People who have lost control of their legs after a stroke or a spinal injury need many hours of guided stepping. Therapists can't move two heavy legs by hand for that long. We need a wheeled lower-limb rehabilitation trainer: a walker frame with powered legs that steps for the user and rolls with him over a level indoor floor. It must also let him step with his feet off the floor.

One helper gets the user in, adjusts the machine and moves it. User and helper must each be able to stop it. Sessions last 30 minutes, several times a day.

We are a specialist maker and sell through rehabilitation dealers, who deliver, fit and service the machine with hand tools. We expect to sell 100 a year at about €30,000, so one may cost us €15,000 to make.

| Need | Target or limit |
|---|---|
| User | up to 100 kg; 1,000 N on the body-weight support |
| Limb to be moved, each side | weighs like 7 kg at the foot |
| Hip breadth | up to 360 mm |
| Hip to knee; knee to ankle | 400–450 mm; 370–420 mm |
| Walking speed | at least 0.2 m/s |
| Feet off the floor | at least 120 mm |
| Standing load | 500 N on each foot support, feet on the floor |
| Other supports | arm 500 N down, hand 250 N down, trunk 400 N back, pelvis 500 N forward |
| Length parked, width, height | 1,450, 1,200, 1,950 mm |
| Mass | up to 170 kg |
| Mains voltage; power for drives and controls | 230 V; 1,920 W |
| Lowering the user without mains | within 40 s |
| Finger gaps | EN ISO 13854, 25 mm |
| Displays to carry | 22 inch, 6.2 kg, and 15 inch, 3.2 kg; both VESA 100, M4 |

---

**What the user's body asks of the machine**

The worst loads are 1,000 N of user on the support, a straight leg held out level at its longest setting, and 500 N on one foot. The feet stand 175 mm inboard of the leg planes, so that last load also bends each leg sideways by 500 N × 0.175 m = 88 N m.

**1. Carry him from below, not from above.** An overhead sling is the usual way. A user with 870 mm from hip to ankle is about 1.75 m tall. Lifted 120 mm, with a spreader over his head, he needs a beam above the 1,950 mm limit. I put a saddle under him on a carriage that rides on two masts behind his back. The masts end at 1,395 mm, and the displays stand on them up to 1,753 mm.

**2. Roll the frame with the steps.** A treadmill would add a drive and doesn't take him across the room. Four 90 mm casters carry the frame, and the rear pair has brakes. On a level floor they share 148 + 100 kg, or 62 kg each on average. If the frame rocks onto two opposite casters, each bears about 124 kg, which is too much for a rating of 100 kg. All four are therefore rated at 150 kg. Their trail then bends a stem by 1,220 N × 0.028 m = 34 N m. An M12 stem tightened to 50 N m clamps its 24 mm hexagon with about 20 kN, which takes 75 N m before it gapes, so it needn't be thicker.

**3. Masts and rails.** The masts are 45 × 45 × 2 mm tube. User, carriage and hanging legs weigh about 1,800 N. If I take all of it at the hip axis, 330 mm ahead of the rails, it makes 590 N m. That is about 65 MPa in each mast. The linear blocks stand 140 mm apart, so each takes 590 / 0.14 / 2 = 2.1 kN, against 14 kN. Welding pulls a frame out of line, so the rail beds are milled after the masts are joined.

**Lifting a person safely**

**4. A lead screw that locks itself.** A ball screw would need less torque, but also a brake. A Tr20 × 4 thread climbs at 4° and friction holds it up to about 7°. The lift is rated at 2,100 N, which needs about 3.7 N m. A 100 W motor at 3,000 rpm with a 16:1 gear gives about 4.1 N m and 12 mm/s. The screw hangs from its top bearing, so it is pulled and can't buckle.

**5. The carriage only rests on the nut.** If it meets an obstacle on the way down, the nut slides away under it on two pins, and the screw can't press it onto the user. A load cell between them stops the motor. A second, unloaded nut follows 2 mm below in case the first one's thread strips.

**6. Lowering without mains.** A held button connects the motor to a 24 V, 1.2 Ah battery. The full 365 mm takes 30 s at 12 mm/s, and 5 A for 30 s uses only 0.04 Ah.

**Moving the legs without crowding the pelvis**

**7. Hips.** At the longest setting the straight leg needs 9.81 × (7 × 0.956 + 3.5 × 0.93 + 5.2 × 0.66 + 10.5 × 0.25) = 157 N m. The masses are estimates. A 400 W motor gives 1.27 N m; through a 36:20 belt and a 100:1 strain wave reducer, at about 70 per cent, that is 160 N m at 100°/s. The reducer is rated at 178 N m, and its cross roller bearing carries the leg. The motor is 132 mm long. In line with the reducers, whose input covers end 84.5 mm inside the leg planes, two of them would leave 620 − 2 × (84.5 + 132) = 187 mm for the pelvis. The belt puts them behind the saddle.

**8. Knees.** A second motor and reducer at the knee would weigh 3.8 kg and raise the hip's load to about 168 N m, more than it has. A 3,000 N ball-screw actuator behind the thigh works a 70 mm lever instead. At full bend its arm shrinks to 23 mm, which still gives at least 68 N m; the shank held level needs about 60 N m. In swing the knee goes from 17° to 48° in 0.35 s, or 89°/s. On its longest arm, 70 mm, the rod's 110 mm/s gives 90°/s, so the knee sets the pace.

**9. Ankles.** They are sprung, not driven. Two opposed tension springs lift the toe, and buffers stop it at 20° down and 15° up. This saves two drives and keeps mass off the foot.

**10. Leg structure and length.** The thigh is a 45 mm S355 tube in a 50 mm sleeve. The shank is a slotted 6061 bar between two milled plates. Sprung pins set both in 10 mm steps. The sideways 88 N m gives about 67 MPa at the bar's ankle bore, where 20 × 19.8 mm is left.

**Getting in and holding on**

**11. Cuffs, pads and stays.** Each thigh cuff swings open and each shin pad pulls out, on ball-lock pins. Two flat stays lean in under the thighs and bear the idle legs; they tip outward before the legs move.

**12. Armrests.** 500 N at the middle of the pad acts 261 mm from the upright. At the highest setting two rows of bolt holes stand clear of the socket, and the 30 × 2 mm tube sees about 160 MPa there. I use S355.

**Power, leads and stopping**

**13. One supply, two outputs.** Four leg drives at 19 A take 76 A, or 1,824 W; the logic's output is rated at 96 W. Together they make up the 1,920 W. Only isolated 24 V reaches the user. A hose hangs in a loop from the fixed housing to the box on the carriage, and leads run from there along the thighs with a loop at each hip. There is a stop button on the housing and one at the user's right side. Each drops a contactor and the supply's enable input. The user's also stops lowering from the battery, by a relay on the lift driver's board.

**Making 100 a year within the cost**

- Frame and carriage: sawn, bent and laser-cut steel, welded and powder-coated.
- Rail beds and block plates: milled after welding, each pair or set in one plane.
- Hip plates, shank plates and footplates: milled 6061, with any bored seats masked from paint.
- Pins and shafts: turned; the hip shafts' bearing seats and the knee pins' shanks are ground.
- Covers: sintered PA12 or folded aluminium; the housing is vacuum-formed ABS. At 100 sets no injection mould pays.
- Pads: skinned foam, moulded or cut from sheet.
- Bought: motors, reducers, actuators, rails, lead screw, casters, supply, displays and lock pins.

**Order of assembly and service**

1. Weld the masts' portal, mill its beds, weld the rest of the frame and coat it.
2. Fit lead screw, nuts, motor, rails and blocks.
3. Fit the hip drives to the carriage, build each leg on the bench and screw it to its reducer.
4. Slide the carriage in from the front, and screw it to the linear blocks and the load cell.
5. Close the screw's guard, fit electrics and cables, then saddle, pads, armrests and displays.
6. For service, the box covers come off forward, once saddle, brake levers and steady arms are off. A gauge hole in the guard shows the wear of the lift nut. A grip on top of the screw turns the empty lift by hand.

**Check against the brief**

- 1,000 N on the saddle: to be tested. In S235 with a 1.5 mm wall, the head member would yield from about 1,040 N, which is a thin margin. I want 1.5 times the load, as for a patient hoist. In S355 it yields from 1,040 × 355 / 235 = 1,570 N, and its 2 mm wall adds to that.
- 7 kg limb: to be tested; 157 of 160 N m at the hip. Masses and efficiency are estimates, so a leg must be weighed and the drive measured first. If the torque falls short, the motor needs a smaller pulley.
- Hip breadth: met; 398 mm between the belt's anchored ends, 420 mm between the hip covers. There is no width setting.
- Leg lengths: met; 390–460 and 360–430 mm.
- Walking speed: to be tested; 350 mm × 43 steps a minute = 0.25 m/s. The cross member behind the heels limits the step. The knee's 89°/s is an average, which leaves its 90°/s no room for speeding up. At 0.2 m/s the average is 71°/s; the peak has still to be worked out.
- Feet off the floor: not yet shown under load. Unladen it is 124 mm where the limit switch stops the lift, in the worst pose, with the longest legs, the thigh upright, the shank 15° back and the toes fully down. That leaves 4 mm for the sag of masts and carriage under the user, which must be calculated; if it is more, the lift needs a longer stroke.
- 500 N on each foot: to be tested, soles on the floor. With the feet in the air it is missed: shoe and carriage channel are estimated to yield from about 460 N, so nobody may stand on them then. A user in spasm may, so both must be strengthened to bear 500 N there with a margin, at some cost in mass; the hip's last 3 N m allow each shoe only 0.3 kg of it. Where the two give way, and how thick they must be there, is still to be worked out.
- Arm, hand, trunk and pelvis loads: to be tested.
- Length: met; about 1,340 mm with the thighs at their longest and the pads furthest out.
- Width: met; 1,084 mm with both brake pedals outward. With wheels in line and stays in it is 950 mm, too wide for most home doors.
- Height: met; 1,753 mm.
- Mass: to be tested. My budget was 128 kg; the groups add up to about 148 kg.
- Mains: met in rating. Repeated sessions are to be tested, because with one 40 mm fan the supply may run about 5 °C over its limit at full power. At 90 per cent efficiency it sheds 213 W, which warms one fan's 20 m³/h by 32 °C. There are two fans side by side; even if the second adds only half as much air, that falls to 21 °C.
- Lowering: to be tested; 30 s.
- Finger gaps: to be tested over the whole machine; 26 mm at the rail stops and the screw's grip.
- Displays: met; VESA 100 plates with holes for M4. The heavier display's 61 N acts about 40 mm ahead of the ribs behind its plate. Those 2.4 N m make about 16 MPa even in a single rib, 3 mm thick and 17.5 mm deep under the plate.
- Stopping by user and helper: met; one button each. Lowering from the battery bypasses the housing's, and stops when its own button is released. The user's button breaks that circuit too, and must be reset before he can be lowered. Two of its contacts are taken and none may carry more than 3 A, so a third works a relay for the motor's 5 A.
- One helper: to be tried. Cuffs, pads and stays work by hand, the thigh's clamp screws with a key. How one person brings a user who can't stand onto the saddle is still to be settled.
- Hand tools: to be tried by a dealer. Drives, legs and covers are screwed on, but bearings are pressed in, so spare ones must come in their housings, and ball bearings on their shafts too.
- Cost: not costed. Sintered covers, standard tube and unpowered ankles serve it. Bought drives, supply and milled parts must be priced against the €15,000 before release.

Two more points stay open. The casters must be tested on an uneven floor. The reducer's mounting sizes must be checked against its drawing.

The box behind the calves limits a shank to 70° back from plumb, which the controller enforces. In case it fails, the actuators' end switches stop the knee at 55°: 55° + 15° at the hip's rear stop = 70°. A stride that bent it to 57° would run into them, so mine bends it to 52° at most.

The stronger shoes and channel aren't in the model that follows, and hold up its release. Next:

1. Draw the stronger shoes and channel, then load them, the head member and the casters.
2. Set the knee switches, and try the user's button while the battery lowers the lift.
3. Run the supply hot with both fans.

design.py (build123d, millimetres) builds the pieces and their assembly, and ends with product, the parts list, where each made piece names the folder of its shop programs. Its other words: bodies: what moves as one, the first standing still; joins: how the copies of a body hold; joints: a tree, each at 0 in the pose drawn; stops: copies that meet at the end of a range; loops: pins that close a linkage; couples: gears, screws, belts and cables; rolls: how it runs on the floor; springs: their two ends; cables: drawn only; order: each copy with the way it comes from, and how far; show: about six seconds of the product at work; along: threaded on before the wire is fixed; carries: the load of its use; yearly: how many are made in a year; spec: the ratings, loads, sizes and flows of such a product; drives: what moves each axis; tools: tool points with their payload. Part 1 of 6:

FILE: design.py
"""Wheeled lower-limb rehabilitation trainer: a castered frame, a lifting carriage and two powered legs.

The front is -x. Leg pieces are drawn for the right leg, +y outboard and z along the link; the left leg takes the same or mirrored pieces.
"""
import math
import re
from functools import cache

from build123d import *


def polar(radius, angle):
    return radius * math.cos(math.radians(angle)), radius * math.sin(math.radians(angle))


def bolt_circle(d, count, turn=0):
    return [polar(d / 2, turn + 360 * k / count) for k in range(count)]


def pair(at, dx, dy):
    return [(at[0] - dx, at[1] - dy), (at[0] + dx, at[1] + dy)]


# Sheet gauges
T15, T23, T30, T34, T48, T64, T79, T95, T127 = 1.52, 2.28, 3.04, 3.42, 4.76, 6.35, 7.94, 9.53, 12.7
SKIN = 2.5  # wall of the plastic covers
WEBBING, FACING = 2, 2
DRAFT = math.tan(math.radians(1))  # of the foam moulds
LEAD_IN = 0.5  # chamfer of the bearing seats
SEAT_3902, SEAT_3202 = 27.98, 34.98  # the outer rings are pressed into N7 bores
FINGER_GAP = 26  # EN ISO 13854 asks 25
DOWEL_6, DOWEL_8, DOWEL_10 = 5.97, 7.97, 9.97  # undersize reamers for pressed dowel pins
CLINCH = {3: (4.2, 6.3, 1.5), 4: (5.4, 7.9, 2)}  # self-clinching nuts: hole, body and height

# Frame
BASE_LENGTH, BASE_Z, RAIL_W, RAIL_H = 970, 125, 50, 40
RAIL_Y = 450  # leaves 25 mm and more for fingers between the legs and the armrests
TUBE_WALL, THIN_WALL, TUBE_R = 2, 1.5, 4
BASE_TOP = BASE_Z + RAIL_H
BLOCK_LENGTH, BLOCK_R, CASTER_X = 75, 20, 42
RAIL_LENGTH, CROSS_LENGTH = BASE_LENGTH - 2 * BLOCK_LENGTH, 2 * RAIL_Y - RAIL_W
RAIL_HOLE_X, RAIL_HOLE_D = 400, 6
REAR_CROSS_X, REAR_CROSS_W, REAR_CROSS_H, REAR_CROSS_HALF, REAR_CROSS_TOP = 956, 40, 30, 348, 120  # it hangs under the corner blocks, and ends short of the casters' swing
HOOP_D, HOOP_R, HOOP_Z, HOOP_SPAN = 38, 120, 874, BASE_LENGTH - 2 * CASTER_X
HOOP_LINE = [(0, 0), (0, HOOP_Z - BASE_TOP), (HOOP_SPAN, HOOP_Z - BASE_TOP), (HOOP_SPAN, 0)]
# The front struts are parking stays: flat bars that lean in under the thighs, and are tipped out past plumb for walking
FRONT_STRUT_X, STAY_W, STAY_LEAN, STAY_SWING, STAY_TOP, STAY_REST = 285, 32, 14, 19, (622, 652), 30  # STAY_REST: the face that they bear, behind the thigh's axis
STAY_PIVOT, STAY_STOP_R, STAY_LUG_H, STAY_FORK = 14, 30, 57, STAY_W + 0.9  # their hinge
STAY_EDGES = [(80, -16, 16), (240, -22, 9), (402, -25, 0)]  # height above the hinge, front and rear edge
# The rear struts are cranked in behind the hoops; their plumb upper halves guide the black box
STRUT_D, REAR_STRUT_X, POST_X, STRUT_CRANK, STRUT_TOP = 32, 472, 492, (80, 400), 910
STRUT_Y = RAIL_Y - (HOOP_D + STRUT_D) / 2
STRUT_SET = math.hypot(POST_X - REAR_STRUT_X, RAIL_Y - STRUT_Y)
REAR_STRUT_LINE, STRUT_R = [(0, 0), (0, STRUT_CRANK[0]), (STRUT_SET, STRUT_CRANK[1]), (STRUT_SET, STRUT_TOP - BASE_TOP)], 250
STEADY_Z, STEADY_H, STEADY_Y, SLIDER_SCREW = 651, 28, STRUT_Y - 27, 19
CLIP_HEIGHTS = {"Cord clip": 728, "Cord knob": 326, "Cord hook": 288}  # they stow the mains cord on the hoops' rear legs
MAST, MAST_X, MAST_TOP = 45, 703, 1395
MAST_OUT = RAIL_Y - HOOP_D / 2
MAST_IN, MAST_Y, MAST_BACK = MAST_OUT - MAST, MAST_OUT - MAST / 2, MAST_X + MAST / 2
MAST_FOOT_W, MAST_FOOT_H, MAST_FOOT_Y, MAST_FOOT_LENGTH, MAST_FOOT_MITRE, MAST_HEEL = 50, 30, -415, 125, 58, 34  # the broad foot of the left mast
HEAD_Z, HEAD_W = MAST_TOP - MAST / 2, 25  # the head member lies flush with the masts' backs, 28 mm behind the rising hood
DOUBLER_Z, DOUBLER_H, MAST_BAND_Z, MAST_BAND_H = 946, 106, 584, 16  # wrapped round the masts, over the hoops and level with the lower part of the box
DECK_Z, DECK_MEMBER_W, DECK_MEMBER_H = 940, 25, 50
ARM_X, ARM_D, ARM_WALL, ARM_R, ARM_Z, ARM_FOOT, ARM_END = 135, 30, 2, 105, 1074, 785, 520
ARM_LINE = [(0, 0), (0, ARM_Z - ARM_FOOT), (ARM_END - ARM_X, ARM_Z - ARM_FOOT)]
SOCKET_D, SOCKET_WALL, SOCKET_Z, SOCKET_LENGTH, ARM_BOLT_Z = 38, 3.5, 838, 74, 897
ARM_HOLES = [ARM_BOLT_Z - ARM_FOOT - 25 * k for k in range(3)]  # three heights
ARM_Y = MAST_OUT - SOCKET_D / 2
ARM_PAD_D, ARM_PAD_BORE, ARM_PAD_X, ARM_PAD_LENGTH = 41, ARM_D + 0.2, 247, 298
ARM_PAD_WRAP, ARM_PAD_SKIRT = 42, 15  # the right pad runs on round the bend
SHELF_Z, SHELF_TILT, SHELF_DEPTH, SHELF_HALF, SHELF_R, RIM_W, RIM_H, RIM_WALL, RIM_R = 1345, 4.5, 282, 305, 60, 20, 36, 1.5, 3
SHELF_LINE = [(0, -SHELF_HALF), (SHELF_DEPTH, -SHELF_HALF), (SHELF_DEPTH, SHELF_HALF), (0, SHELF_HALF)]
HANDSET_AT, USB_AT = (118, -256, 0), (215, 0, -T23)
SHELF_SCREWS = [(x, s * SHELF_HALF) for x in (40, 170) for s in (-1, 1)] + [(SHELF_DEPTH, s * SHELF_HALF / 2) for s in (-1, 1)]
SCREEN_T, SCREEN_LEAN, SCREEN_Z, SCREEN_BACK = 54, 2, 1399, 736
SCREENS = {"Screen": (-178, 500, 352), "Monitor": (253, 350, 308)}  # middle, width and height
VESA, VESA_Z, RIB_Y = 100, 160, 28  # VESA 100, M4
LOOP_Y, LOOP_WIRE, LOOP_R, LOOP_LINE = 70, 4, 24, [(0, 0), (0, 156), (-60, 156), (-60, 66), (-6, 66)]  # a wire eye beside the brass grip keeps the monitor's lead off it
WHEEL_D, WHEEL_W, TRAIL = 90, 28, 28

# Lift
LIFT_RANGE, LIMIT_LEAD = (-25, 340), 5  # at the bottom the shortest legs stand on the floor, at the top the longest swing clear of the base; the limit switch trips before each stop
GUIDE_Y, GUIDE_RAIL, GUIDE_LENGTH, GUIDE_PITCH, GUIDE_HOLES = MAST_IN - 19, 15, 600, 60, 10  # HGR15 profile rails on the masts' inner sides, beside the legs' path
BED_X, BED_EDGE = 690.5, -8.5  # the face that a rail lies on, and its inner edge
BLOCK_W, BLOCK_L, BLOCK_H, BLOCK_PITCH, BLOCK_HEIGHTS = 34, 62, 28, 26, (821, 961)  # HGH15CA blocks
GUIDE_FOOT = BLOCK_HEIGHTS[0] + LIFT_RANGE[0] - BLOCK_L / 2 - FINGER_GAP
GUIDE_Z = GUIDE_FOOT + GUIDE_LENGTH / 2
GUIDE_SCREWS = [(0, GUIDE_PITCH * (k - (GUIDE_HOLES - 1) / 2)) for k in range(GUIDE_HOLES)]
SCREW_X, SCREW_D, LEAD, SCREW_SEAT = 700, 20, 4, 15  # the screw hangs from its bearing, between the feet
# From the top down: the carriage's nut plate, the load cell, the nut that they only rest on, and the safety nut
NUT_Z, CELL_D, CELL_H, CELL_SCREWS = 540, 40, 16, [polar(16.5, s * 135) for s in (-1, 1)]
NUT_D, NUT_LENGTH, NUT_FLANGE_D, NUT_FLANGE_T, NUT_PIN_Y = 32, 44, 64, 12, 25
WEAR_GAP, SAFETY_LENGTH, DOG = 2, 20, 6
SAFETY_Z = NUT_Z - CELL_H - NUT_LENGTH - WEAR_GAP
SCREW_END, END_WASHER = SAFETY_Z - SAFETY_LENGTH + LIFT_RANGE[0], (8.4, 30, 4)
GRIP_Z, GRIP_LENGTH, GRIP_SCREW = 1066, 65, 30  # the brass grip on its upper end
FOOT_BLOCK_Z, FOOT_BLOCK_H, FOOT_BOLT_Y, FOOT_SHOULDER, RETAINER_Y = 945, 40, 29, -10, 23
FOOT_BLOCK_TOP, CRUSH_D, CRUSH_SINK = FOOT_BLOCK_Z + FOOT_BLOCK_H, 25, 9
# The screw's guard, from its axis: the room in it, and the strip between its two slots
GUARD_DEPTH, GUARD_HALF, STRIP_HALF, GUARD_FOOT, GUARD_CAP_H = 35, 39, 31, SCREW_END - 16, 16
GUARD_SIDE_SCREWS, STRIP_SCREWS = [(12, FOOT_BLOCK_Z + z) for z in (8, 32)], pair((-24, 0), 0, 20)
GUARD_CAP_Z = GUARD_FOOT + GUARD_CAP_H / 2
HOME_Y, HOME_Z, HOME_GAP, WINDOW_D = 80, DECK_Z + 17, 4, 25
WINDOWS = [(HOME_Y, HOME_Z - end + a * (LIMIT_LEAD - WINDOW_D / 4)) for a, end in zip((1, -1), LIFT_RANGE[::-1])]
PULLEY_D, PULLEY_Z, BELT_W, BELT_T, BELT_SPAN, BELT_GUARD_H = 37, 912, 15, 3, 95, 36  # 24 teeth, belt 310-5M
PULLEY_MIDDLE, SHAFT_FLAT, BELT_SET = 9.5, 5, 2  # the set screws' height and flats; how far the motor slides each way
MOTOR_SCREWS = [(a * 18, b * 18) for a in (-1, 1) for b in (-1, 1)]

# Grey housing: height, front, back, half width and corner radius of each section
HOUSING = [(0, 751, 945, 240, 20), (26, 752, 942, 238, 20),  # the skirt under the lowest crease doesn't turn in, so that it leaves its tool
           (33, 753, 939, 229, 20), (88, 757, 928, 225, 20), (96, 758, 924, 215, 20), (140, 761, 915, 212, 20), (155, 764, 896, 192, 20), (164, 769, 868, 180, 20)]
INSET, INSET_R, INSET_RAMP, INSET_FRONT, INSET_BACK, INSET_HALF = 2, 4, 12, 779, (845, 855), 205  # the dark panel is let into the top and both shoulders; it reaches further back in the middle
HOUSING_TOP = DECK_Z + HOUSING[-1][0] - INSET
HOUSING_SCREW_Z, HOUSING_SIDE_X, HOUSING_REAR_Y = 14, 785, 150
STOP_AT, LOWER_AT, LEAD_AT = (795, 156), (800, 80), (838, 0)
# On the deck
SUPPLY_AT, CONTROLLER_AT, LIFT_BOARD_AT, CONTACTOR_AT = (882, 0), (805, -132), (800, 90), (822, 178)
FAN_AT, INLET_AT, EARTH_AT, HOSE_AT, SIGNAL_AT = (836, -196), (900, -176), (890, 185), (772, -56), (842, 55)
FAN_PITCH = 41  # two fans side by side
FANS = [FAN_AT, (FAN_AT[0] - FAN_PITCH, FAN_AT[1])]
FAN_SCREWS = [screw for at in FANS for screw in pair(at, 16, -16)]
FUSE_AT, BATTERY_AT, BATTERY_SCREWS = (769, 172), (901, 0), pair((915, 0), 0, 119)
GUARD_SCREWS = [(765, 42), (825, -42)]
CONTROLLER_SOCKETS = {"supply": (30, 18), "hose": (-20, 40), "lift": (20, 40), "encoder": (0, 40), "stop": (-30, 18), "user stop": (30, -18), "coil": (-30, 0), "enable": (-31, -18), "fan": (14, -40), "second fan": (14 - FAN_PITCH, -40), "home": (30, 0), "screen": (0, 8)}
DRIVER_SOCKETS = {"supply": (-11, 28), "motor": (11, 28)}
KNEE_SOCKETS = {"bus": (-11, 24), "sensor": (11, 24)}
CONTROLLER, DRIVER, BOARD_T, BOARD_INSET = (76, 96), (52, 84), 1.6, 4.5

# Carriage
YOKE_W, YOKE_H, YOKE_END, YOKE_LAP = 35, 45, 344, 28  # two tubes reach out to the linear blocks
YOKE_BACK = BED_X - BLOCK_H - T79
YOKE_X, YOKE_TOP = YOKE_BACK - YOKE_W / 2, BLOCK_HEIGHTS[1] + YOKE_H / 2
WEB_X = YOKE_BACK + T30  # the channel's web lies on the backs of yokes and beam, a finger gap in front of the brass grip
CHANNEL_HALF, CHANNEL_NECK, CHANNEL_DEPTH, CHANNEL_Z, CHANNEL_TOP, NUT_BEAM_Z = 172, 108, 62, 537, 1000, 595
BEAM_Z, BEAM_W, BEAM_H, BEAM_WALL, BEAM_R = 890, 50, 80, 2, 4
BEAM_X, BEAM_TOP = YOKE_BACK - BEAM_W / 2, BEAM_Z + BEAM_H / 2
BEAM_BOLTS = [(a * 13, b * 22) for a in (-1, 1) for b in (-1, 1)]
BEAM_DOWELS = [(0, -28), (0, 28)]
POST_Y = (GUARD_HALF + STRIP_HALF) / 2
CELL_LEAD, CELL_GROMMET = (POST_Y, CHANNEL_Z + 9), 10
SADDLE_Z, SADDLE_T, SADDLE_BOLTS = 772, 28, [(a * 22, b * 25) for a in (-1, 1) for b in (-1, 1)]  # the saddle takes the user's weight, 58 mm under the hip axis
SADDLE_NOSE, SADDLE_BACK, SADDLE_HALF, SADDLE_DROP = 278, 478, 135, 12
SADDLE_SIDE = [(SADDLE_NOSE, 26, 20), (345, 30, 80), (402, 64, 90), (436, SADDLE_HALF, 24), (SADDLE_BACK, SADDLE_HALF, 24)]
SADDLE = [(x, -y, r) for x, y, r in SADDLE_SIDE] + SADDLE_SIDE[::-1]
SADDLE_FLANGE_X = BEAM_X - BEAM_W / 2 - T127 - T79
BOX_POST, BOX_FOOT, BOX_SEAM, BOX_ROOF, BOX_TOP = 100, 520, 666, 797, 838  # the box's sides stand up past its roof and the glands in it
BOX_X = YOKE_BACK - BOX_POST - T15
STEADY_SCREWS = (105, 150)
BOX_SCREWS = {"lower": [(s * 150, 553) for s in (-1, 1)], "steady": [(s * y, STEADY_Z) for s in (-1, 1) for y in STEADY_SCREWS], "upper": [(s * 156, z) for s in (-1, 1) for z in (685, 760)]}  # in its front
BOX_LEADS, BOX_HOSE, TERMINAL_Z = [(583, 98), (583, 138)], (-85, 556), 745
SINK_W, SINK_H, SINK_Z, SINK_LENGTH, SINK_TAPER = 120, 32, 540, 255, 60
SINK_SCREWS = [(s * 33, z) for s in (-1, 1) for z in (677, 785)]
HOOD_X, HOOD_SCREW_Y = 537, (80, 230)
HOOD = [(0, 0, 64, 83, 70), (90, 0, 64, 83, 70), (180, 2, 58, 80, 70), (265, 12, 42, 70, 73), (351, 28, 28, 66, 76)]  # out from the middle: its nose, and the heights of brow, crown and tail over the cross beam
HOOD_EDGE, HOOD_LIP = [(30, 7), (111, 42)], 16
BACK = (500, 0, 940)  # origin of the backrest's pieces
BACK_LINE = [(27, 5), (27, 122), (-5, 236), (14, 422)]
BACK_PAD_FRONT = [(-45, 422), (-64, 236, 20), (-40, 200, 30), (-32, 120, 60), (-32, 5)]
SPINE_DEPTH, CHEST_AT, CHEST_W = 28, 45, 50  # the chest strap, up the back plate's top stretch
BACK_HALF, SPINE_Y, TAB_Y, TAB_REACH, TAB_HALF, SHELL_IN, SHELL_OUT, SHELL_SLANT = 162, 45, 152, 28, 10, 145, 190, 45
BACK_HOLES, BACK_HOLE_Y, BACK_HOLE_D = [(0, 60), (1, 59), (2, 50), (2, 135)], 95, 54
TABS = [(0, 28), (1, 92), (2, 14)]  # which stretch of the back plate, and how far up it
SHELL = [(-34, -3, 14), (-34, 120, 60), (-42, 203, 60), (-50, 236, 60), (-44, 418, 30), (-20, 447, 20), (21, 443, 20), (1, 236, 30), (33, 122, 30), (33, -3, 14)]

# Legs
HIP_X, HIP_Z = 360, 858
LEG_Y, FOOT_Y = 310, -175  # the leg's plane, which leaves 420 mm for the pelvis, and the foot's centre line from it
THIGH, SHANK = 410, 400
HIP_POSE, KNEE_POSE = 34, 18
SHANK_LEAN = HIP_POSE - KNEE_POSE
HIP_RANGE, KNEE_RANGE, ANKLE_RANGE = (-15, 100), (0, 130), (-20, 15)  # the stops keep the knee from bending backward and the foot from dropping
THIGH_RANGE, SHANK_RANGE = (390, 460), (360, 430)
HIP_STOP_R, HIP_STOP_D, STOP_R, KNEE_STOP_D = 42, 10, 36, 8  # stop pins of hip and knee
HIP_STOP_TURN = sum(HIP_RANGE) / 2
HIP_GROOVE = (HIP_STOP_R, HIP_STOP_TURN - HIP_RANGE[1], HIP_STOP_TURN - HIP_RANGE[0], HIP_STOP_D + 0.6)

# Hip
HUB_T, HUB_R, CHEEK_IN, CHEEK_OUT, NOSE_R, CAP_END, CAP_STEP = 20, 40, 11, 29, 45, 140, 62
CAP_SCREWS = [(x, z) for x in (78, 124) for z in (-32, 32)]
CAP_DOWELS = [(101, -32), (101, 32)]
# Strain wave unit of size 32, with the mounting sizes of CSG-32-2UH; its cross roller bearing carries the leg
REDUCER_RATIO, REDUCER_D, PILOT_D, SPIGOT_D, OUTPUT_PILOT = 100, 138, 113, 90, 26
OUTPUT_Y = -HUB_T / 2
PLATE_IN, PLATE_OUT, PLATE_R = OUTPUT_Y - 45, OUTPUT_Y - 27, 74
REDUCER_IN, WAVE_HUB = PLATE_IN - 12, (OUTPUT_Y - 62, OUTPUT_Y - 30)
REDUCER_SCREWS, OUTPUT_SCREWS = (125, 12), (55, 8)  # bolt circles: diameter and number
REDUCER_TURN, OUTPUT_TURN = 15, HIP_STOP_TURN - 22.5
INPUT_FACE, INPUT_SEAT, INPUT_RETAINERS = REDUCER_IN - 17.5, WAVE_HUB[0] - 1, pair((0, 0), 17, 0)
SHAFT_D, SLIDE_FIT, DRIVE_KEY, DRIVE_KEY_AT = 14, 0.04, (5, 5, 14), WAVE_HUB[0] + 9  # DIN 6885
DRIVE_KEY_FLOOR, PULLEY_FLAT, SHAFT_WASHER = SHAFT_D / 2 - 3, SHAFT_D / 2 - 1, (6.4, 17, 3)
# 36 and 20 teeth, belt 500-5GT; the motor points inboard, behind the saddle
HIP_PULLEYS, HIP_PULLEY_Y, HIP_PULLEY_H, HIP_BELT_W, HIP_BELT_T, HIP_BELT_SPAN, HIP_BELT_RISE = (56.2, 30.7), INPUT_FACE - 0.5, 11.6, 9, 1.9, 179.5, 9
MOUNT, MOUNT_FLOOR, MOUNT_MOUTH, MOTOR_Y, MOTOR_PILOT = 64, 19, 41, -101, 50
MOTOR_LENGTH, BRAKE_LENGTH, MOTOR_SOCKET, RELEASE_BOSS, RELEASE_TURN = 83, 28, (43, 7), 38, 102
MOUNT_SCREWS = [(a * 16, b * 22) for a in (-1, 1) for b in (-1, 1)]
FLANGE_SCREWS = bolt_circle(70, 4, 45)  # 60 mm servo flange, PCD 70
GROOVE_FLOOR, SENSOR_FLOOR, MAGNET_Y, SENSOR_SCREWS = CHEEK_IN + 7, CHEEK_IN + 12, CHEEK_IN + 6.5, pair((0, 0), 0, 13)
HIP_COVER_FLOOR, HIP_COVER_RIM, HIP_COVER_SCREWS = -100, PLATE_IN - 0.5, pair((0, 0), 0, 52)
BOLSTER_Z, BOLSTER_SCREWS = 85, [(80, 63), (130, 63)]
BOLSTER_Y, BOLSTER_W, BOLSTER_BEND = -48, 95, 9
BELT_SLOT, BELT_Y, BELT_Z, BELT_FRONT = 75, -106, 139, -145  # the belt is anchored beside the back pad
STOP_BOX_AT, STOP_SCREW = (-122, -66), 21  # the front of either bolster plate takes the user's stop button
USER_BUTTON = (0, 0, 33)
# A flat arm reaches forward under each bolster; the hand grip stands on it and curves back and outward
GRIP_ARM_X, GRIP_ARM_Y, GRIP_ARM_W, GRIP_ARM_H = (-192, -62), -55, 30, 20
HANDLE_X, HANDLE_D, HANDLE_R, HANDLE_SPLAY, HANDLE_LINE = -160, 25, 40, 48, [(0, 0), (0, 90), (80, 90)]

# Thigh
# Precision tubes to EN 10305-5, the sleeve with its seam scarfed: 1 mm of play, which the clamp screws take up at the front wall
INNER_TUBE, INNER_WALL, INNER_TOP, INNER_END, INNER_X = 45, 2.5, -62, -290, -0.4
CHEEK_W, CHEEK_T = 30, (INNER_TUBE - 2 * INNER_WALL - HUB_T) / 2  # bright flat bar
SLEEVE, SLEEVE_WALL, SLEEVE_FOOT, SLEEVE_TOP = 50, 2, 95, 315
THIGH_LOCK, LENGTH_STEP = (8, 262), 10  # the plunger's pin drops into one of eight holes
THIGH_CLAMPS, COVER_SCREWS = (-160, -190), (-18, -46)
COVER_FRONT, COVER_HALF, COVER_IN, COVER_BEND, COVER_END, COVER_INNER = -57, 38, -33, 5, -345, (-255, -85)
COVER_BACK, COVER_TAIL = 26, [(-50, -390, 100), (-27, -480, 100), (-27, -578, 8), (26, -505, 60)]  # one sheet from the hip to past the knee; the knee carrier slides under it
CLAMP_AT, COVER_PLUG, COVER_PLUG_D = (60, -55), (20, -43), 12
ROD_BASE, ROD_LEVER, EYE_W, EAR_GAP, EAR_FOOT = (78, 284), (23.5, -66), 19, 20, 230
KNEE_HALF, KNEE_FRONT, KNEE_TOP = SLEEVE / 2, -53, 185
KNEE_OUT, KNEE_PIN_END = KNEE_HALF + T48, -45
KNEE_PIN_D, KNEE_BUSH_D, KNEE_PIN_HEAD, KNEE_PIN_SCREWS = 20, 23, 2.5, [(0, -14.5), (0, 14.5)]
KNEE_BOX_AT, KNEE_BOX, KNEE_BOX_R, KNEE_STAND = (52, -347), (64, 118, 23), 22, 6  # on the thigh cover
KNEE_BOARD_AT, KNEE_BOX_SCREWS = (KNEE_BOX_AT[0], KNEE_BOX_AT[1] - 1), [(22, -50), (8, 49)]
KNEE_LEADS, KNEE_GROMMET = (42, -299), 12  # the leads leave through its floor
KNEE_CAP_R, KNEE_CAP_H, KNEE_CAP_TURN, KNEE_CAP_SPREAD = 50, 32.5, 120, 25
CUFF_SCREWS, CUFF_Y, CUFF_BACK, STRAP_Z, STRAP_SCREW, STRAP_PITCH = [(-38, 71), (-38, 95)], -178, -54, 135, -38, 26
CUFF_Z, CUFF_BLOCK_H, CUFF_NOSE, CUFF_SWING = 83, 38, 12, 90  # the cuff swings open to let the user in
CUFF_HINGE, CUFF_LOCK = [(x, -KNEE_OUT - CUFF_NOSE - 0.2) for x in (KNEE_FRONT + CUFF_NOSE, -15)]
CUFF_FORK = CUFF_BLOCK_H + 1 + 2 * T48
CRADLE_X, CRADLE_HALF, CRADLE_END, CRADLE_BEND, CRADLE_Z = -103, 98, -24, 7.5, (50, 165)
CATCH_AT, CATCH_Y = (-141, 92), 86
# Cuff: height above the knee, front, half width and corner radius of each section
CUFF = [(-95, -60, 100, 24), (-25, -109, 104, 34), (50, -156, 106, 40), (110, -182, 106, 42), (148, -178, 105, 42), (176, -163, 103, 40)]
CUFF_TOP = 216  # its top is cut level, this far above the knee as drawn

# Shank and foot
SHANK_W, SHANK_IN, SHANK_OUT, SHANK_END = 54, 10, 24, -262
KNOB_AT, KNOB_STROKE = (15, -170), 9
GUIDES, GUIDE_W, PAD_SCREWS = (-200, -245), 14, (-95, -160)
BAR_W, BAR_NECK, BAR_TOP, BAR_SHOULDER = 46, 36, 278, 92
# The shank's shell: height, front, crease and back of each section, and how far its face falls away behind the crease
SHANK_SHELL = [(-372, -64, -6, 61, 5), (-185, -64, 28, 61, 5), (-150, -58, 34, 61, 5), (-106, -50, 40, 50, 0.5), (-24, -36, 56, 68, 0.5)]
SHANK_SHELL_HALF, SHANK_SKIN, LEVER_PLUG_D, SHANK_SHELL_SCREWS = 32.6, 2.2, 16, [(-20.5, -58), (-20.5, -105)]
CALF_Z, CALF_SCREWS, CALF_BACK, CALF_H = 84, (-9, 9), 106, 84  # the flat arm on the shank bar, and the calf pad on it
CALF_FOOT_SCREWS = pair((CALF_BACK + 20, FOOT_Y), 0, 16)
SPRING_TOP, SPRING_ARMS = 160, (-48, 42)  # the front spring has the longer arm and the greater preload: it lifts the toe with 10 N m as drawn
SPRING_PIN_D, ANCHOR_D, ANCHOR_GROOVE, ANCHOR_LENGTH = 6, 14, 11, 30
ANKLE_D, BUFFER_R, BUFFER_D, LUG_IN, SOLE_TOP, LUG_SCREWS = 16, 31, 16, 11, -72, (-26, 0, 26)
SOLE_T, SOLE_HOLES = T127, {-178: [0], -128: [-38, 0, 38], -34: [-38, 0]}
TOE, TOE_R, HEEL, FOOT_W, SHOE_H, OUTSOLE = -206, 34, 78, 130, 25, 8
HEEL_CUP = [(0, 140, 34), (14, 151, 40), (34, 156, 43), (54, 152, 39), (72, 146, 33), (90, 148, 35)]  # height, back and half width: it is waisted under its top
HEEL_RIB = HEEL + 10  # the face that the heel's pad lies on
SHOE_SCREWS = [(x, FOOT_Y + s * 32) for x in (-160, -60, 5) for s in (-1, 1)]
HEEL_SCREWS = pair((112, FOOT_Y), 0, 16)
INSTEP_X, INSTEP_SCREW = -83, 42
PAD_Z, PAD_ARM, POST_D = -205, 19, 25  # PAD_Z: the middle of the arm between the two pads
# The front cushion and the block under it are parted down the middle, so that each half can step with its shin
PAD_SEAM, PAD_Y, PAD_POSTS = 2, 70 - LEG_Y, pair((-295, 0), 0, 28)
KNEE_PAD = [(-402, 140, 85), (-178, 140, 40), (-140, 192, 18), (-84, 192, 16), (-116, 135, 45), (-92, 75, 20)]  # half of each outline, from the knee and the machine's middle
SHIN_PAD = [(-360, 138, 22), (-182, 138, 30), (-160, 182, 12), (-116, 182, 11), (-140, 135, 40), (-120, 80, 20)]
SHIN_PAD_BEVEL = [(-394, 60), (-334, 0)]
PAD_SOCKET, PAD_SOCKET_WALL, PAD_SOCKET_R = 30, 3, 5
PAD_SOCKET_X, PAD_PIN_X, PAD_DEPTHS = (-105, -20), -78, (-18, 0, 18)  # the pads slide in to the shin, or right out
PAD_ARM_Y, PAD_ARM_R = -SHANK_OUT - T48 - PAD_SOCKET / 2, 60
PAD_ARM_LINE = [(-25, PAD_ARM_Y), (-180, PAD_ARM_Y), (-180, PAD_Y - 52)]
LOCK_PIN_D, CUFF_GRIP, PAD_GRIP = 8, 50, 35
TREAD, LINER, WING_PAD, SPRING_D, SPRING_WIRE = 3, 20, 10, 21, 3.5

X, Y, Z = (1, 0, 0), (0, 1, 0), (0, 0, 1)
CUT = Mode.SUBTRACT
PITCH = {3: 0.5, 4: 0.7, 5: 0.8, 6: 1, 8: 1.25, 10: 1.5, 12: 1.75}


# ---------------------------------------------------------------- drawing aids

def view(axis, at=0):
    """The sketch plane across an axis: (y, z) across x, (x, z) across y, (x, y) across z."""
    return {X: Plane.YZ.offset(at), Y: Plane.XZ.offset(-at), Z: Plane.XY.offset(at)}[axis]


def outline(points, plane=Plane.XY):
    """A face through the corners (a, b) or (a, b, radius)."""
    ends = []
    for before, corner, after in zip(points[-1:] + points[:-1], points, points[1:] + points[:1]):
        p, radius = Vector(corner[:2]), corner[2] if len(corner) > 2 else 0
        a, b = (Vector(before[:2]) - p).normalized(), (Vector(after[:2]) - p).normalized()
        half = math.acos(a.dot(b)) / 2
        reach, crown = radius / math.tan(half), radius / math.sin(half) - radius
        ends.append((p + a * reach, p + (a + b).normalized() * crown, p + b * reach) if radius else (p, None, p))
    edges = []
    for (start, crown, end), following in zip(ends, ends[1:] + ends[:1]):
        if crown is not None:
            edges.append(Edge.make_three_point_arc(start, crown, end))
        if (following[0] - end).length > 1e-5:
            edges.append(Edge.make_line(end, following[0]))
    return plane * Face(Wire(edges))


def oblong(a0, a1, b0, b1, radius=0):
    return [(a0, b0, radius), (a1, b0, radius), (a1, b1, radius), (a0, b1, radius)]


def beside(points, gap, closed=True):
    """The corners moved sideways by gap, to the left of their way; radii follow."""
    moved = []
    for k, corner in enumerate(points):
        p = Vector(corner[:2])
        a = (p - Vector(points[k - 1][:2])).normalized() if closed or k else None
        b = (Vector(points[(k + 1) % len(points)][:2]) - p).normalized() if closed or k < len(points) - 1 else a
        a = b if a is None else a
        q = p + Vector(-a.Y - b.Y, a.X + b.X) * (gap / (1 + a.dot(b)))
        radius = corner[2] - math.copysign(1, a.cross(b).Z) * gap if len(corner) > 2 and corner[2] else 0
        moved.append((q.X, q.Y, radius))
    return moved


def strip(line, t, radius=None):
    """The section of a sheet bent along a centre line, with that inside radius unless a corner has its own."""
    line = [line[0], *(p if len(p) > 2 else (*p, (radius or t) + t / 2) for p in line[1:-1]), line[-1]]
    return beside(line, t / 2, False) + beside(line, -t / 2, False)[::-1]


def prism(axis, points, start, end, mode=Mode.ADD):
    """Extrudes an outline along an axis."""
    extrude(outline(points, view(axis, start)), end - start, dir=axis, mode=mode)


def rounds(axis, spots, d, start, end, mode=Mode.ADD):
    """Extrudes circles along an axis."""
    extrude([view(axis, start) * Pos(*spot) * Face(Wire.make_circle(d / 2)) for spot in spots], end - start, dir=axis, mode=mode)


def holes(axis, spots, d, start, end):
    rounds(axis, spots, d, start, end, CUT)


def seat(axis, d, mouth, floor):
    """Cuts a bore about an axis, with a lead-in at its mouth."""
    lead = mouth + math.copysign(LEAD_IN, floor - mouth)
    spun(axis, [(0, mouth), (d / 2 + LEAD_IN, mouth), (d / 2, lead), (d / 2, floor), (0, floor)], CUT)


def bosses(axis, spots, d, tip, root, mode=Mode.ADD):
    """Round bosses or recesses with draft, d across at their tips."""
    height = root - tip
    add([Solid.make_cone(d / 2, d / 2 + DRAFT * abs(height), abs(height), Plane(view(axis, tip).from_local_coords(spot), z_dir=Vector(axis) * height)) for spot in spots], mode=mode)


def blind_threads(axis, spots, d, start, end):
    """Tapped from start to end, and drilled three pitches deeper."""
    holes(axis, spots, d, start, end)
    holes(axis, spots, round(d - PITCH[d], 1), end, end + math.copysign(3 * PITCH[d], end - start))


def arc_face(radius, first, last, width, at):
    """A slot about the y axis, between two angles."""
    with BuildSketch(view(Y, at), mode=Mode.PRIVATE) as slot:
        SlotArc(Edge.make_circle(radius, start_angle=first, end_angle=last), width)
    return slot.sketch.face()


def arc_slot(radius, first, last, width, start, end):
    extrude(arc_face(radius, first, last, width, start), end - start, dir=Y, mode=CUT)


def spun(axis, profile, mode=Mode.ADD):
    """Revolves corners (radius, along) about an axis."""
    plane = {X: Plane((0, 0, 0), Y, (0, 0, -1)), Y: Plane.XY, Z: Plane.XZ}[axis]
    revolve(outline(profile, plane), Axis((0, 0, 0), axis), mode=mode)


def square_tube(axis, w, h, wall, start, end, radius=TUBE_R):
    section = oblong(-w / 2, w / 2, -h / 2, h / 2, radius)
    prism(axis, section, start, end)
    prism(axis, beside(section, wall), start, end, CUT)


def bent_tube(points, radius, d, wall):
    with BuildLine(Plane.XZ, mode=Mode.PRIVATE) as path:
        FilletPolyline(*points, radius=radius)
    ring = Face(Wire.make_circle(d / 2), [Wire.make_circle(d / 2 - wall)])
    sweep(Pos(points[0][0], 0, points[0][1]) * ring, path.wire())


def lofted(axis, sections, ruled=True, mode=Mode.ADD):
    """Lofts outlines, each (place along the axis, corners)."""
    loft([outline(points, view(axis, at)) for at, points in sections], ruled=ruled, mode=mode)


def other_hand(piece):
    with BuildPart() as part:
        add(piece.mirror(Plane.XZ))
    return part.part


def board_holes(size, at=(0, 0)):
    return [(at[0] + a * (size[0] / 2 - BOARD_INSET), at[1] + b * (size[1] / 2 - BOARD_INSET)) for a in (-1, 1) for b in (-1, 1)]


# ---------------------------------------------------------------- frame

def make_base_rail():
    with BuildPart() as part:
        square_tube(X, RAIL_W, RAIL_H, TUBE_WALL, -RAIL_LENGTH / 2, RAIL_LENGTH / 2)
        holes(Z, [(RAIL_HOLE_X - BASE_LENGTH / 2, 0)], RAIL_HOLE_D, -RAIL_H, RAIL_H)  # vents the welded tube
    return part.part


def make_corner_block():
    with BuildPart() as part:
        inner = BLOCK_LENGTH - CASTER_X
        prism(Z, [(-CASTER_X, -RAIL_W / 2, BLOCK_R), (inner, -RAIL_W / 2), (inner, RAIL_W / 2), (-CASTER_X, RAIL_W / 2, BLOCK_R)], 0, RAIL_H)
        holes(Z, [(0, 0)], 12, 0, RAIL_H)  # M12 for the caster's stem
        holes(Z, [(-25, -9.5), (-25, 9.5), (21, -13), (21, 13)], 17, 0, RAIL_H - 6)  # lighten it from below
    return part.part


def make_cross_member():
    with BuildPart() as part:
        square_tube(Y, RAIL_W, RAIL_H, TUBE_WALL, -CROSS_LENGTH / 2, CROSS_LENGTH / 2)
        holes(Z, [(0, 0)], 4, -RAIL_H, 0)  # vent
    return part.part


def make_rear_member():
    with BuildPart() as part:
        square_tube(Y, REAR_CROSS_W, REAR_CROSS_H, THIN_WALL, -REAR_CROSS_HALF, REAR_CROSS_HALF)
    return part.part


def make_member_tongue():
    """Reaches over the caster, from the foot of the corner block to the top of the rear member."""
    half, block, end = REAR_CROSS_W / 2, CROSS_LENGTH / 2, REAR_CROSS_HALF - 28
    with BuildPart() as part:
        prism(Z, [(-42, block), (-half, REAR_CROSS_HALF + 20, 30), (-half, end, 5), (half, end, 5), (half, block - 40, 30), (BASE_LENGTH - BLOCK_R - REAR_CROSS_X, block)], -T95 / 2, T95 / 2)
    return part.part


def make_mast():
    with BuildPart() as part:
        square_tube(Z, MAST, MAST, TUBE_WALL, 0, MAST_TOP - BASE_TOP)
    return part.part


def mast_wrap(height):
    """Bent round the front and the outer side of a mast."""
    side = (MAST + T23) / 2
    with BuildPart() as part:
        prism(Z, strip([(-side, TUBE_R - MAST / 2), (-side, side), (MAST / 2 - TUBE_R, side)], T23, TUBE_R), -height / 2, height / 2)
    return part.part


def make_mast_doubler():
    return mast_wrap(DOUBLER_H)


def make_mast_band():
    return mast_wrap(MAST_BAND_H)


def make_mast_gusset():
    """Ties the right mast's outer face to its rail"""
    half = MAST / 2
    with BuildPart() as part:
        prism(Y, [(-half - 6, 0), (half + 6, 0), (half + 6, 6, 3), (half - TUBE_R, 50, 5), (TUBE_R - half, 50, 5), (-half - 6, 6, 3)], -T48 / 2, T48 / 2)
    return part.part


MAST_FOOT_RAMP = Pos(-MAST_FOOT_LENGTH, 0, -MAST_FOOT_H / 2) * Rot(0, MAST_FOOT_MITRE - 90, 0)


def make_mast_foot():
    """Origin on its axis, at the mast's front."""
    with BuildPart() as part:
        square_tube(X, MAST_FOOT_W, MAST_FOOT_H, TUBE_WALL, -MAST_FOOT_LENGTH - 5, 0)
        split(bisect_by=Plane(MAST_FOOT_RAMP), keep=Keep.BOTTOM)
    return part.part


def make_foot_ramp():
    """Closes the mitred end of the mast's foot."""
    with BuildPart() as part:
        prism(Z, oblong(1, MAST_FOOT_H / math.cos(math.radians(MAST_FOOT_MITRE)) - 3, 1 - MAST_FOOT_W / 2, MAST_FOOT_W / 2 - 1, 3), 0, T15)
    return part.part


def make_mast_heel():
    """The foot's end behind the mast; origin on its axis, at the mast's back."""
    half = MAST_FOOT_H / 2
    with BuildPart() as part:
        prism(Y, [(0, -half), (MAST_HEEL, -half), (MAST_HEEL - MAST_FOOT_H, half), (0, half)], -MAST_FOOT_W / 2, MAST_FOOT_W / 2)
    return part.part


def make_strut_gusset():
    with BuildPart() as part:
        prism(Y, [(0, 0), (28, 0), (28, 26, 3), (0, 26)], -T30 / 2, T30 / 2)
    return part.part


def make_hoop():
    with BuildPart() as part:
        bent_tube(HOOP_LINE, HOOP_R, HOOP_D, THIN_WALL)
        holes(X, [(0, z - BASE_TOP) for z in CLIP_HEIGHTS.values()], 3.3, HOOP_SPAN - HOOP_D, HOOP_SPAN)
    return part.part


def stay_outline(foot):
    """From its hinge, z along the bar. Its top lies along the back of the parked thigh."""
    rise, run = polar(1, HIP_POSE)
    top = [(HIP_X - FRONT_STRUT_X + (STAY_REST + 0.2 + (z - HIP_Z) * run) / rise, math.hypot(z - BASE_TOP - STAY_PIVOT, RAIL_Y - LEG_Y - KNEE_OUT), 4) for z in STAY_TOP]
    return [(STAY_W / 2, foot, 3), *((x, z, 100) for z, _, x in STAY_EDGES), *top[::-1], *((x, z, 100) for z, x, _ in STAY_EDGES[::-1]), (-STAY_W / 2, foot, 3)]


def make_front_strut():
    with BuildPart() as part:
        prism(Y, stay_outline(-10), -T127 / 2, T127 / 2)
        holes(X, [(0, 0)], 6.2, -STAY_W, STAY_W)
        holes(X, [(0, STAY_STOP_R)], DOWEL_6, -STAY_W, STAY_W)
    return part.part


def make_strut_facing():
    """A pale rubbing strip on the side of the stay that the leg passes."""
    with BuildPart() as part:
        prism(Y, beside(stay_outline(STAY_LUG_H - STAY_PIVOT), 1.5), -FACING / 2, FACING / 2)
    return part.part


def make_strut_lug():
    """Origin on the stay's hinge; the ends of the slot are its stops."""
    half, top = RAIL_W / 2 - TUBE_R, STAY_LUG_H - STAY_PIVOT
    with BuildPart() as part:
        prism(Y, [(-half, -STAY_PIVOT), (half, -STAY_PIVOT), (half - 4, top, 10), (-half, top, 10)], -T48 / 2, T48 / 2)
        holes(Y, [(0, 0)], 6.2, -T48, T48)
        arc_slot(STAY_STOP_R, 90 + STAY_LEAN - STAY_SWING, 90 + STAY_LEAN, 6.3, -T48, T48)
    return part.part


def make_rear_strut():
    with BuildPart() as part:
        bent_tube(REAR_STRUT_LINE, STRUT_R, STRUT_D, THIN_WALL)
    return part.part


def make_head_member():
    with BuildPart() as part:
        square_tube(Y, HEAD_W, MAST, TUBE_WALL, -MAST_IN, MAST_IN)
        holes(Z, [(0, 0)], 4, -MAST, 0)  # vent
    return part.part


def make_rail_bed(milled=True):
    """Stitched edgewise to the inner side of the mast. The rail's seat and its datum shoulder are milled after welding"""
    half = GUIDE_LENGTH / 2
    with BuildPart() as part:
        prism(X, oblong(BED_EDGE, MAST_IN - GUIDE_Y, -half, half), T79 - T95, T79)
        if milled:
            prism(X, oblong(BED_EDGE, GUIDE_RAIL / 2, -half, half), T79 - T95, 0, CUT)
            holes(X, GUIDE_SCREWS, 4, 0, T79)
    return part.part


def make_rail_stop():
    """Under the bed, a finger gap beyond the stroke: it keeps the carriage on its rails while the screw is out"""
    mast = MAST_IN - GUIDE_Y
    with BuildPart() as part:
        prism(Z, [(T79, BED_EDGE), (T79, mast), (-6, mast), (-BLOCK_H - T79, 8, 4), (-BLOCK_H - T79, BED_EDGE, 4)], -T79 / 2, T79 / 2)
    return part.part


def make_deck_member():
    switch = [(HOME_Y, HOME_Z - DECK_Z - DECK_MEMBER_H / 2)]
    with BuildPart() as part:
        square_tube(Y, DECK_MEMBER_W, DECK_MEMBER_H, TUBE_WALL, -MAST_OUT, MAST_OUT)
        holes(X, pair((0, 0), FOOT_BOLT_Y, 0), CRUSH_D, -DECK_MEMBER_W, DECK_MEMBER_W)
        holes(X, switch, 5.5, -DECK_MEMBER_W, 0)
        holes(X, switch, 15, 0, DECK_MEMBER_W)  # lets the screw's head in
    return part.part


def make_crush_sleeve():
    """Welded all round into both walls of the deck member and dressed flush, so that the foot's bolt clamps solid steel"""
    half = DECK_MEMBER_W / 2
    with BuildPart() as part:
        spun(Y, oblong(4.5, CRUSH_D / 2, -half, half))
        holes(Y, [(0, 0)], 14, -half, CRUSH_SINK - half)
    return part.part


def housing_wall(side, inward=0):
    """On the housing's side wall (1, -1) or back (0) at the height of its screws: the place, and the way out."""
    (_, _, back0, half0, _), (rise, _, back1, half1, _) = HOUSING[:2]
    if side:
        out = Vector(0, side * rise, half0 - half1).normalized()
        return Vector(HOUSING_SIDE_X, side * (half0 + (half1 - half0) * HOUSING_SCREW_Z / rise), HOUSING_SCREW_Z) - out * inward, out
    out = Vector(rise, 0, back0 - back1).normalized()
    return Vector(back0 + (back1 - back0) * HOUSING_SCREW_Z / rise, 0, HOUSING_SCREW_Z) - out * inward, out


def housing_screws():
    back, out = housing_wall(0)
    return [Plane(p, z_dir=n) for p, n in (housing_wall(-1), housing_wall(1), *((back + Vector(0, s * HOUSING_REAR_Y), out) for s in (-1, 1)))]


def make_deck():
    """Its flanges lean like the walls of the housing."""
    def flange(side):
        p, out = housing_wall(side, SKIN + T23 / 2)
        across, lean = (p.Y, out.Z / out.Y) if side else (p.X, out.Z / out.X)
        return [(across + lean * (p.Z + T23 / 2), -T23 / 2), (across - lean * 11, p.Z + 11)]
    with BuildPart() as part:
        prism(Z, oblong(MAST_BACK, 930, -220, 220, 4), -T23, 0)
        prism(X, strip(flange(-1)[::-1] + flange(1), T23), 772, 915)
        prism(Y, strip([(910, -T23 / 2), *flange(0)], T23), -205, 205)
        with Locations(*housing_screws()):
            Cylinder(CLINCH[4][0] / 2, 16, mode=CUT)
        motor = SCREW_X + BELT_SPAN
        holes(Z, [(motor, 0)], 26 + 2 * BELT_SET, -T23, 0)
        for x, y in MOTOR_SCREWS:  # slots, to tension the belt
            prism(Z, oblong(motor + x - BELT_SET - 2.75, motor + x + BELT_SET + 2.75, y - 2.75, y + 2.75, 2.75), -T23, 0, CUT)
        holes(Z, [HOSE_AT, INLET_AT], 25.4, -T23, 0)
        holes(Z, FANS, 32, -T23, 0)
        holes(Z, [SIGNAL_AT], 20, -T23, 0)
        holes(Z, [*pair(SUPPLY_AT, 0, 100), EARTH_AT], 4.5, -T23, 0)
        holes(Z, [*pair(CONTACTOR_AT, 30, 0), *pair(INLET_AT, 22, 0), *GUARD_SCREWS, *BATTERY_SCREWS], CLINCH[4][0], -T23, 0)
        holes(Z, FAN_SCREWS, CLINCH[3][0], -T23, 0)
        holes(Z, board_holes(CONTROLLER, CONTROLLER_AT) + board_holes(DRIVER, LIFT_BOARD_AT), 4.2, -T23, 0)
    return part.part

def make_armrest_socket():
    with BuildPart() as part:
        rounds(Z, [(0, 0)], SOCKET_D, 0, SOCKET_LENGTH)
        holes(Z, [(0, 0)], SOCKET_D - 2 * SOCKET_WALL, 0, SOCKET_LENGTH)
        holes(X, [(0, ARM_BOLT_Z - SOCKET_Z)], 6.4, -SOCKET_D, SOCKET_D)
    return part.part


def make_socket_gusset():
    """Lies on the inside of the hoop, behind the socket"""
    with BuildPart() as part:
        prism(Y, [(0, -17), (68, -12, 8), (68, 12, 8), (0, 17)], -T48 / 2, T48 / 2)
    return part.part


def make_armrest():
    with BuildPart() as part:
        bent_tube(ARM_LINE, ARM_R, ARM_D, ARM_WALL)
        holes(X, [(0, z) for z in ARM_HOLES], 6.4, -ARM_D, ARM_D)
    return part.part


def make_armrest_pad():
    r, bore = ARM_PAD_D / 2, ARM_END - ARM_PAD_X
    with BuildPart() as part:
        spun(X, [(ARM_PAD_BORE / 2, 0), (r, 0, 5), (r, bore - 8, 60), (r - 8, ARM_PAD_LENGTH, 10), (0, ARM_PAD_LENGTH), (0, bore), (ARM_PAD_BORE / 2, bore)])
    return part.part


def make_long_armrest_pad(grooved=True):
    """Lies astride the right armrest; origin at the centre of the tube's bend."""
    r, bore, skirt, end = ARM_PAD_D / 2, ARM_PAD_BORE / 2, ARM_R - ARM_PAD_SKIRT, ARM_END - ARM_X - ARM_R
    tail = ARM_PAD_X + ARM_PAD_LENGTH - ARM_X - ARM_R

    def arch(radius, foot):
        return [(-radius - 0.5, foot), (radius + 0.5, foot), (radius - 0.4, ARM_R + radius, radius - 1), (0.4 - radius, ARM_R + radius, radius - 1)]
    with BuildPart() as part:
        for shape, mode in [(arch(r, skirt), Mode.ADD), (arch(bore, skirt - 1), CUT)][:1 + grooved]:
            revolve(outline(shape, view(X)), Axis((0, 0, 0), (0, -1, 0)), ARM_PAD_WRAP, mode=mode)
            prism(X, shape, 0, end, mode)
        lofted(X, [(end, arch(r, skirt)), (tail, arch(r - 8, skirt))])
    return part.part


def make_shelf_brace():
    """Carries the shelf's rim from the head member, and runs up behind the screen; origin at floor level."""
    screen = SCREEN_BACK - MAST_BACK
    with BuildPart() as part:
        prism(Y, [(0, MAST_TOP), (0, MAST_TOP - 36), (36, SHELF_Z - 7, 6), (57, SHELF_Z + 1, 6), (41, SCREEN_Z + 12, 80), (27, SCREEN_Z + 112, 4), (screen + 6, SCREEN_Z + 112, 4), (screen + 2, MAST_TOP, 3)], -T30 / 2, T30 / 2)
    return part.part


def make_shelf_rim():
    with BuildPart() as part:
        with BuildLine() as path:
            FilletPolyline(*SHELF_LINE, radius=SHELF_R)
        section = oblong(-SHELF_HALF - RIM_W / 2, -SHELF_HALF + RIM_W / 2, -RIM_H / 2, RIM_H / 2, RIM_R)
        sweep(outline(section, view(X)) - outline(beside(section, RIM_WALL), view(X)), path.wire())
        holes(Z, SHELF_SCREWS, 3.3, -RIM_H, 0)
    return part.part


def make_shelf_plate():
    half, depth, r = SHELF_HALF + 8, SHELF_DEPTH + 8, SHELF_R + 8
    with BuildPart() as part:
        prism(Z, [(6, -half, 4), (depth, -half, r), (depth, half, r), (6, half, 4), (6, 24, 4), (34, 24, 8), (34, -24, 8), (6, -24, 4)], -T23, 0)  # notch for the leads
        holes(Z, SHELF_SCREWS, 4.5, -T23, 0)
    return part.part


def make_screen_rib():
    """Stands on the back of the head member; its front edge leans with the screen."""
    foot, top, lean = SHELF_Z + 10 - SCREEN_Z, VESA_Z + 56, math.tan(math.radians(SCREEN_LEAN))
    front = SCREEN_BACK + T30 - MAST_BACK
    with BuildPart() as part:
        prism(Y, [(0, foot), (44, foot, 5), (38, 40, 80), (front + top * lean + 7, top, 4), (front + top * lean, top), (front, 0), (0, MAST_TOP - SCREEN_Z)], -T30 / 2, T30 / 2)
    return part.part


def make_screen_plate():
    with BuildPart() as part:
        prism(X, oblong(-60, 60, -60, 60, 8), 0, T30)
        holes(X, [p[:2] for p in oblong(-VESA / 2, VESA / 2, -VESA / 2, VESA / 2)], 4.5, 0, T30)
    return part.part


def make_park_mark():
    """Stitched across the outside of the rear strut. The box's steady arm lines up with it at the height where the stays fit under the thighs."""
    with BuildPart() as part:
        prism(Y, oblong(-30, 28, -STEADY_H / 2, STEADY_H / 2, 3), -T23 / 2, T23 / 2)
    return part.part


def make_lead_loop():
    with BuildPart() as part:
        with BuildLine(Plane.XZ) as path:
            FilletPolyline(*LOOP_LINE, radius=LOOP_R)
        sweep(Face(Wire.make_circle(LOOP_WIRE / 2)), path.wire())
    return part.part


def make_cord_knob():
    with BuildPart() as part:
        spun(X, [(2.25, 0), (9, 0), (9, -5, 2), (18, -9, 4), (14, -28, 9), (4.5, -28), (4.5, -4), (2.25, -4)])
    return part.part


def make_cord_hook():
    with BuildPart() as part:
        prism(Y, [(0, 9), (0, -16), (-7, -18, 3), (-4, -42, 2), (-12, -42, 3), (-21, -12, 10), (-14, 9, 5)], -9, 9)
        holes(X, [(0, 0)], 4.5, -4, 0)
        holes(X, [(0, 0)], 9, -25, -4)
    return part.part


def make_cord_clip():
    with BuildPart() as part:
        prism(Y, [(0, -10), (0, 22), (-8, 62, 3), (-30, 62, 3), (-26, 14, 3), (-4, 10), (-4, -10)], -9, 9)
        prism(Y, [(-7, 22, 3), (-13, 55, 2), (-24, 55, 2), (-21, 20, 3)], -9, 9, CUT)
        holes(X, [(0, 0)], 4.5, -4, 0)
    return part.part


# ---------------------------------------------------------------- lift drive and grey housing

def make_screw_foot():
    """Takes the lead screw's 3202 bearing and its guard; its shoulders are the lift's upper stop"""
    back = MAST_BACK - SCREW_X
    side = [(back, GUARD_HALF, 0), (FOOT_SHOULDER + 4, GUARD_HALF, 3), (FOOT_SHOULDER - 4, STRIP_HALF, 10), (-31, STRIP_HALF, 4)]
    with BuildPart() as part:
        prism(Z, side + [(x, -y, r) for x, y, r in side[::-1]], 0, FOOT_BLOCK_H)
        seat(Z, SEAT_3202, FOOT_BLOCK_H, FOOT_BLOCK_H - BEARINGS["3202"][2])
        holes(Z, [(0, 0)], 29, 0, FOOT_BLOCK_H)
        blind_threads(X, [(s * FOOT_BOLT_Y, FOOT_BLOCK_H / 2) for s in (-1, 1)], 8, back, back - 18)
        blind_threads(Z, pair((0, 0), 0, RETAINER_Y), 5, FOOT_BLOCK_H, FOOT_BLOCK_H - 9)
        blind_threads(Z, STRIP_SCREWS, 4, FOOT_BLOCK_H, FOOT_BLOCK_H - 9)
        for s in (-1, 1):
            blind_threads(Y, [(x, z - FOOT_BLOCK_Z) for x, z in GUARD_SIDE_SCREWS], 4, s * GUARD_HALF, s * (GUARD_HALF - 8))
    return part.part


def make_screw_guard():
    """Shuts the screw, its nuts and both stops in; origin on the screw's axis, at floor level"""
    front, back, half = -GUARD_DEPTH - T30, GUARD_DEPTH + T15 / 2, GUARD_HALF + T15 / 2
    with BuildPart() as part:
        prism(Z, strip([(front, -half), (back, -half), (back, half), (front, half)], T15), GUARD_FOOT, FOOT_BLOCK_TOP)
        prism(Y, oblong(MAST_BACK - SCREW_X - 1.5, 50, DECK_Z - BELT_GUARD_H - 4, FOOT_BLOCK_TOP + 10, 3), -50, 50, CUT)  # for belt and deck
        holes(Y, GUARD_SIDE_SCREWS, 4.5, -50, 50)
        holes(Y, [(0, GUARD_CAP_Z)], 4, -50, 50)
        holes(X, [(0, SAFETY_Z + WEAR_GAP / 2 + LIFT_RANGE[1] - LIMIT_LEAD)], 6, 0, 50)  # a feeler gauge tries the nuts' wear gap here
    return part.part


def make_guard_strip():
    """The guard's front, between the carriage's web and its nut plate"""
    x, top = -GUARD_DEPTH - T30 / 2, FOOT_BLOCK_TOP + T30 / 2
    with BuildPart() as part:
        prism(Y, strip([(x, GUARD_FOOT), (x, top), (STRIP_SCREWS[0][0] + 6, top)], T30), -STRIP_HALF, STRIP_HALF)
        holes(Z, STRIP_SCREWS, 4.5, FOOT_BLOCK_TOP, FOOT_BLOCK_TOP + T30)
        holes(X, [(0, GUARD_CAP_Z)], 4, x - T30, x + T30)
    return part.part


def make_guard_cap():
    """Closes the guard's foot, and ties the strip to it"""
    shape = oblong(-GUARD_DEPTH, GUARD_DEPTH, -GUARD_HALF, GUARD_HALF, 4)
    with BuildPart() as part:
        prism(Z, shape, -GUARD_CAP_H / 2, GUARD_CAP_H / 2)
        prism(Z, beside(shape, SKIN), SKIN - GUARD_CAP_H / 2, GUARD_CAP_H / 2, CUT)
        for axis, wall in ((X, -GUARD_DEPTH), (Y, -GUARD_HALF), (Y, GUARD_HALF)):
            prism(axis, oblong(-5, 5, -GUARD_CAP_H / 2, 5), wall, wall - math.copysign(12, wall))
            holes(axis, [(0, 0)], 2.8, wall, wall - math.copysign(12, wall))
    return part.part


def make_screw_spacer():
    """Between the pulley and the bearing's inner ring"""
    with BuildPart() as part:
        spun(Y, oblong(7.75, 10, 0, FOOT_BLOCK_TOP - BEARINGS["3202"][2] - PULLEY_Z - BELT_W - 4))
    return part.part


def make_lift_grip():
    """Caps the screw's end, and turns the empty lift by hand for fitting and service."""
    with BuildPart() as part:
        spun(Y, [(6.05, 0), (8, 0), (16, 15, 36), (16, GRIP_LENGTH - 14, 36), (8, GRIP_LENGTH), (6.05, GRIP_LENGTH)])
        holes(Z, [(0, GRIP_SCREW)], 5, 0, 17)
    return part.part


def make_belt_guard():
    """Hangs under the deck"""
    shape, depth = oblong(SCREW_X - 26, SCREW_X + BELT_SPAN + 32, -31, 31, 25), BELT_GUARD_H
    with BuildPart() as part:
        prism(Z, shape, -depth, 0)
        for x, y in GUARD_SCREWS:
            prism(Z, oblong(x - 8, x + 8, *sorted((y * 0.3, y * 1.16)), 5), -3, 0)
        prism(Z, beside(shape, SKIN), SKIN - depth, 0, CUT)
        holes(Z, GUARD_SCREWS, 4.5, -3, 0)
        prism(Z, oblong(SCREW_X - 40, SCREW_X + 12, -12, 12, 12), -depth, 0, CUT)  # slides on past the screw
    return part.part


def inset_line(depth, radius, reach):
    """Across the housing's top and down its shoulders, that far under its skin."""
    (low, _, _, wide, _), (top, _, _, half, _) = HOUSING[-3], HOUSING[-1]
    end = top - (top - low) * (reach - half) / (wide - half)
    a, b, c, d = (p[:2] for p in beside([(reach, end), (half, top), (-half, top), (-reach, end)], depth, False))
    return [a, (*b, radius), (*c, radius), d]
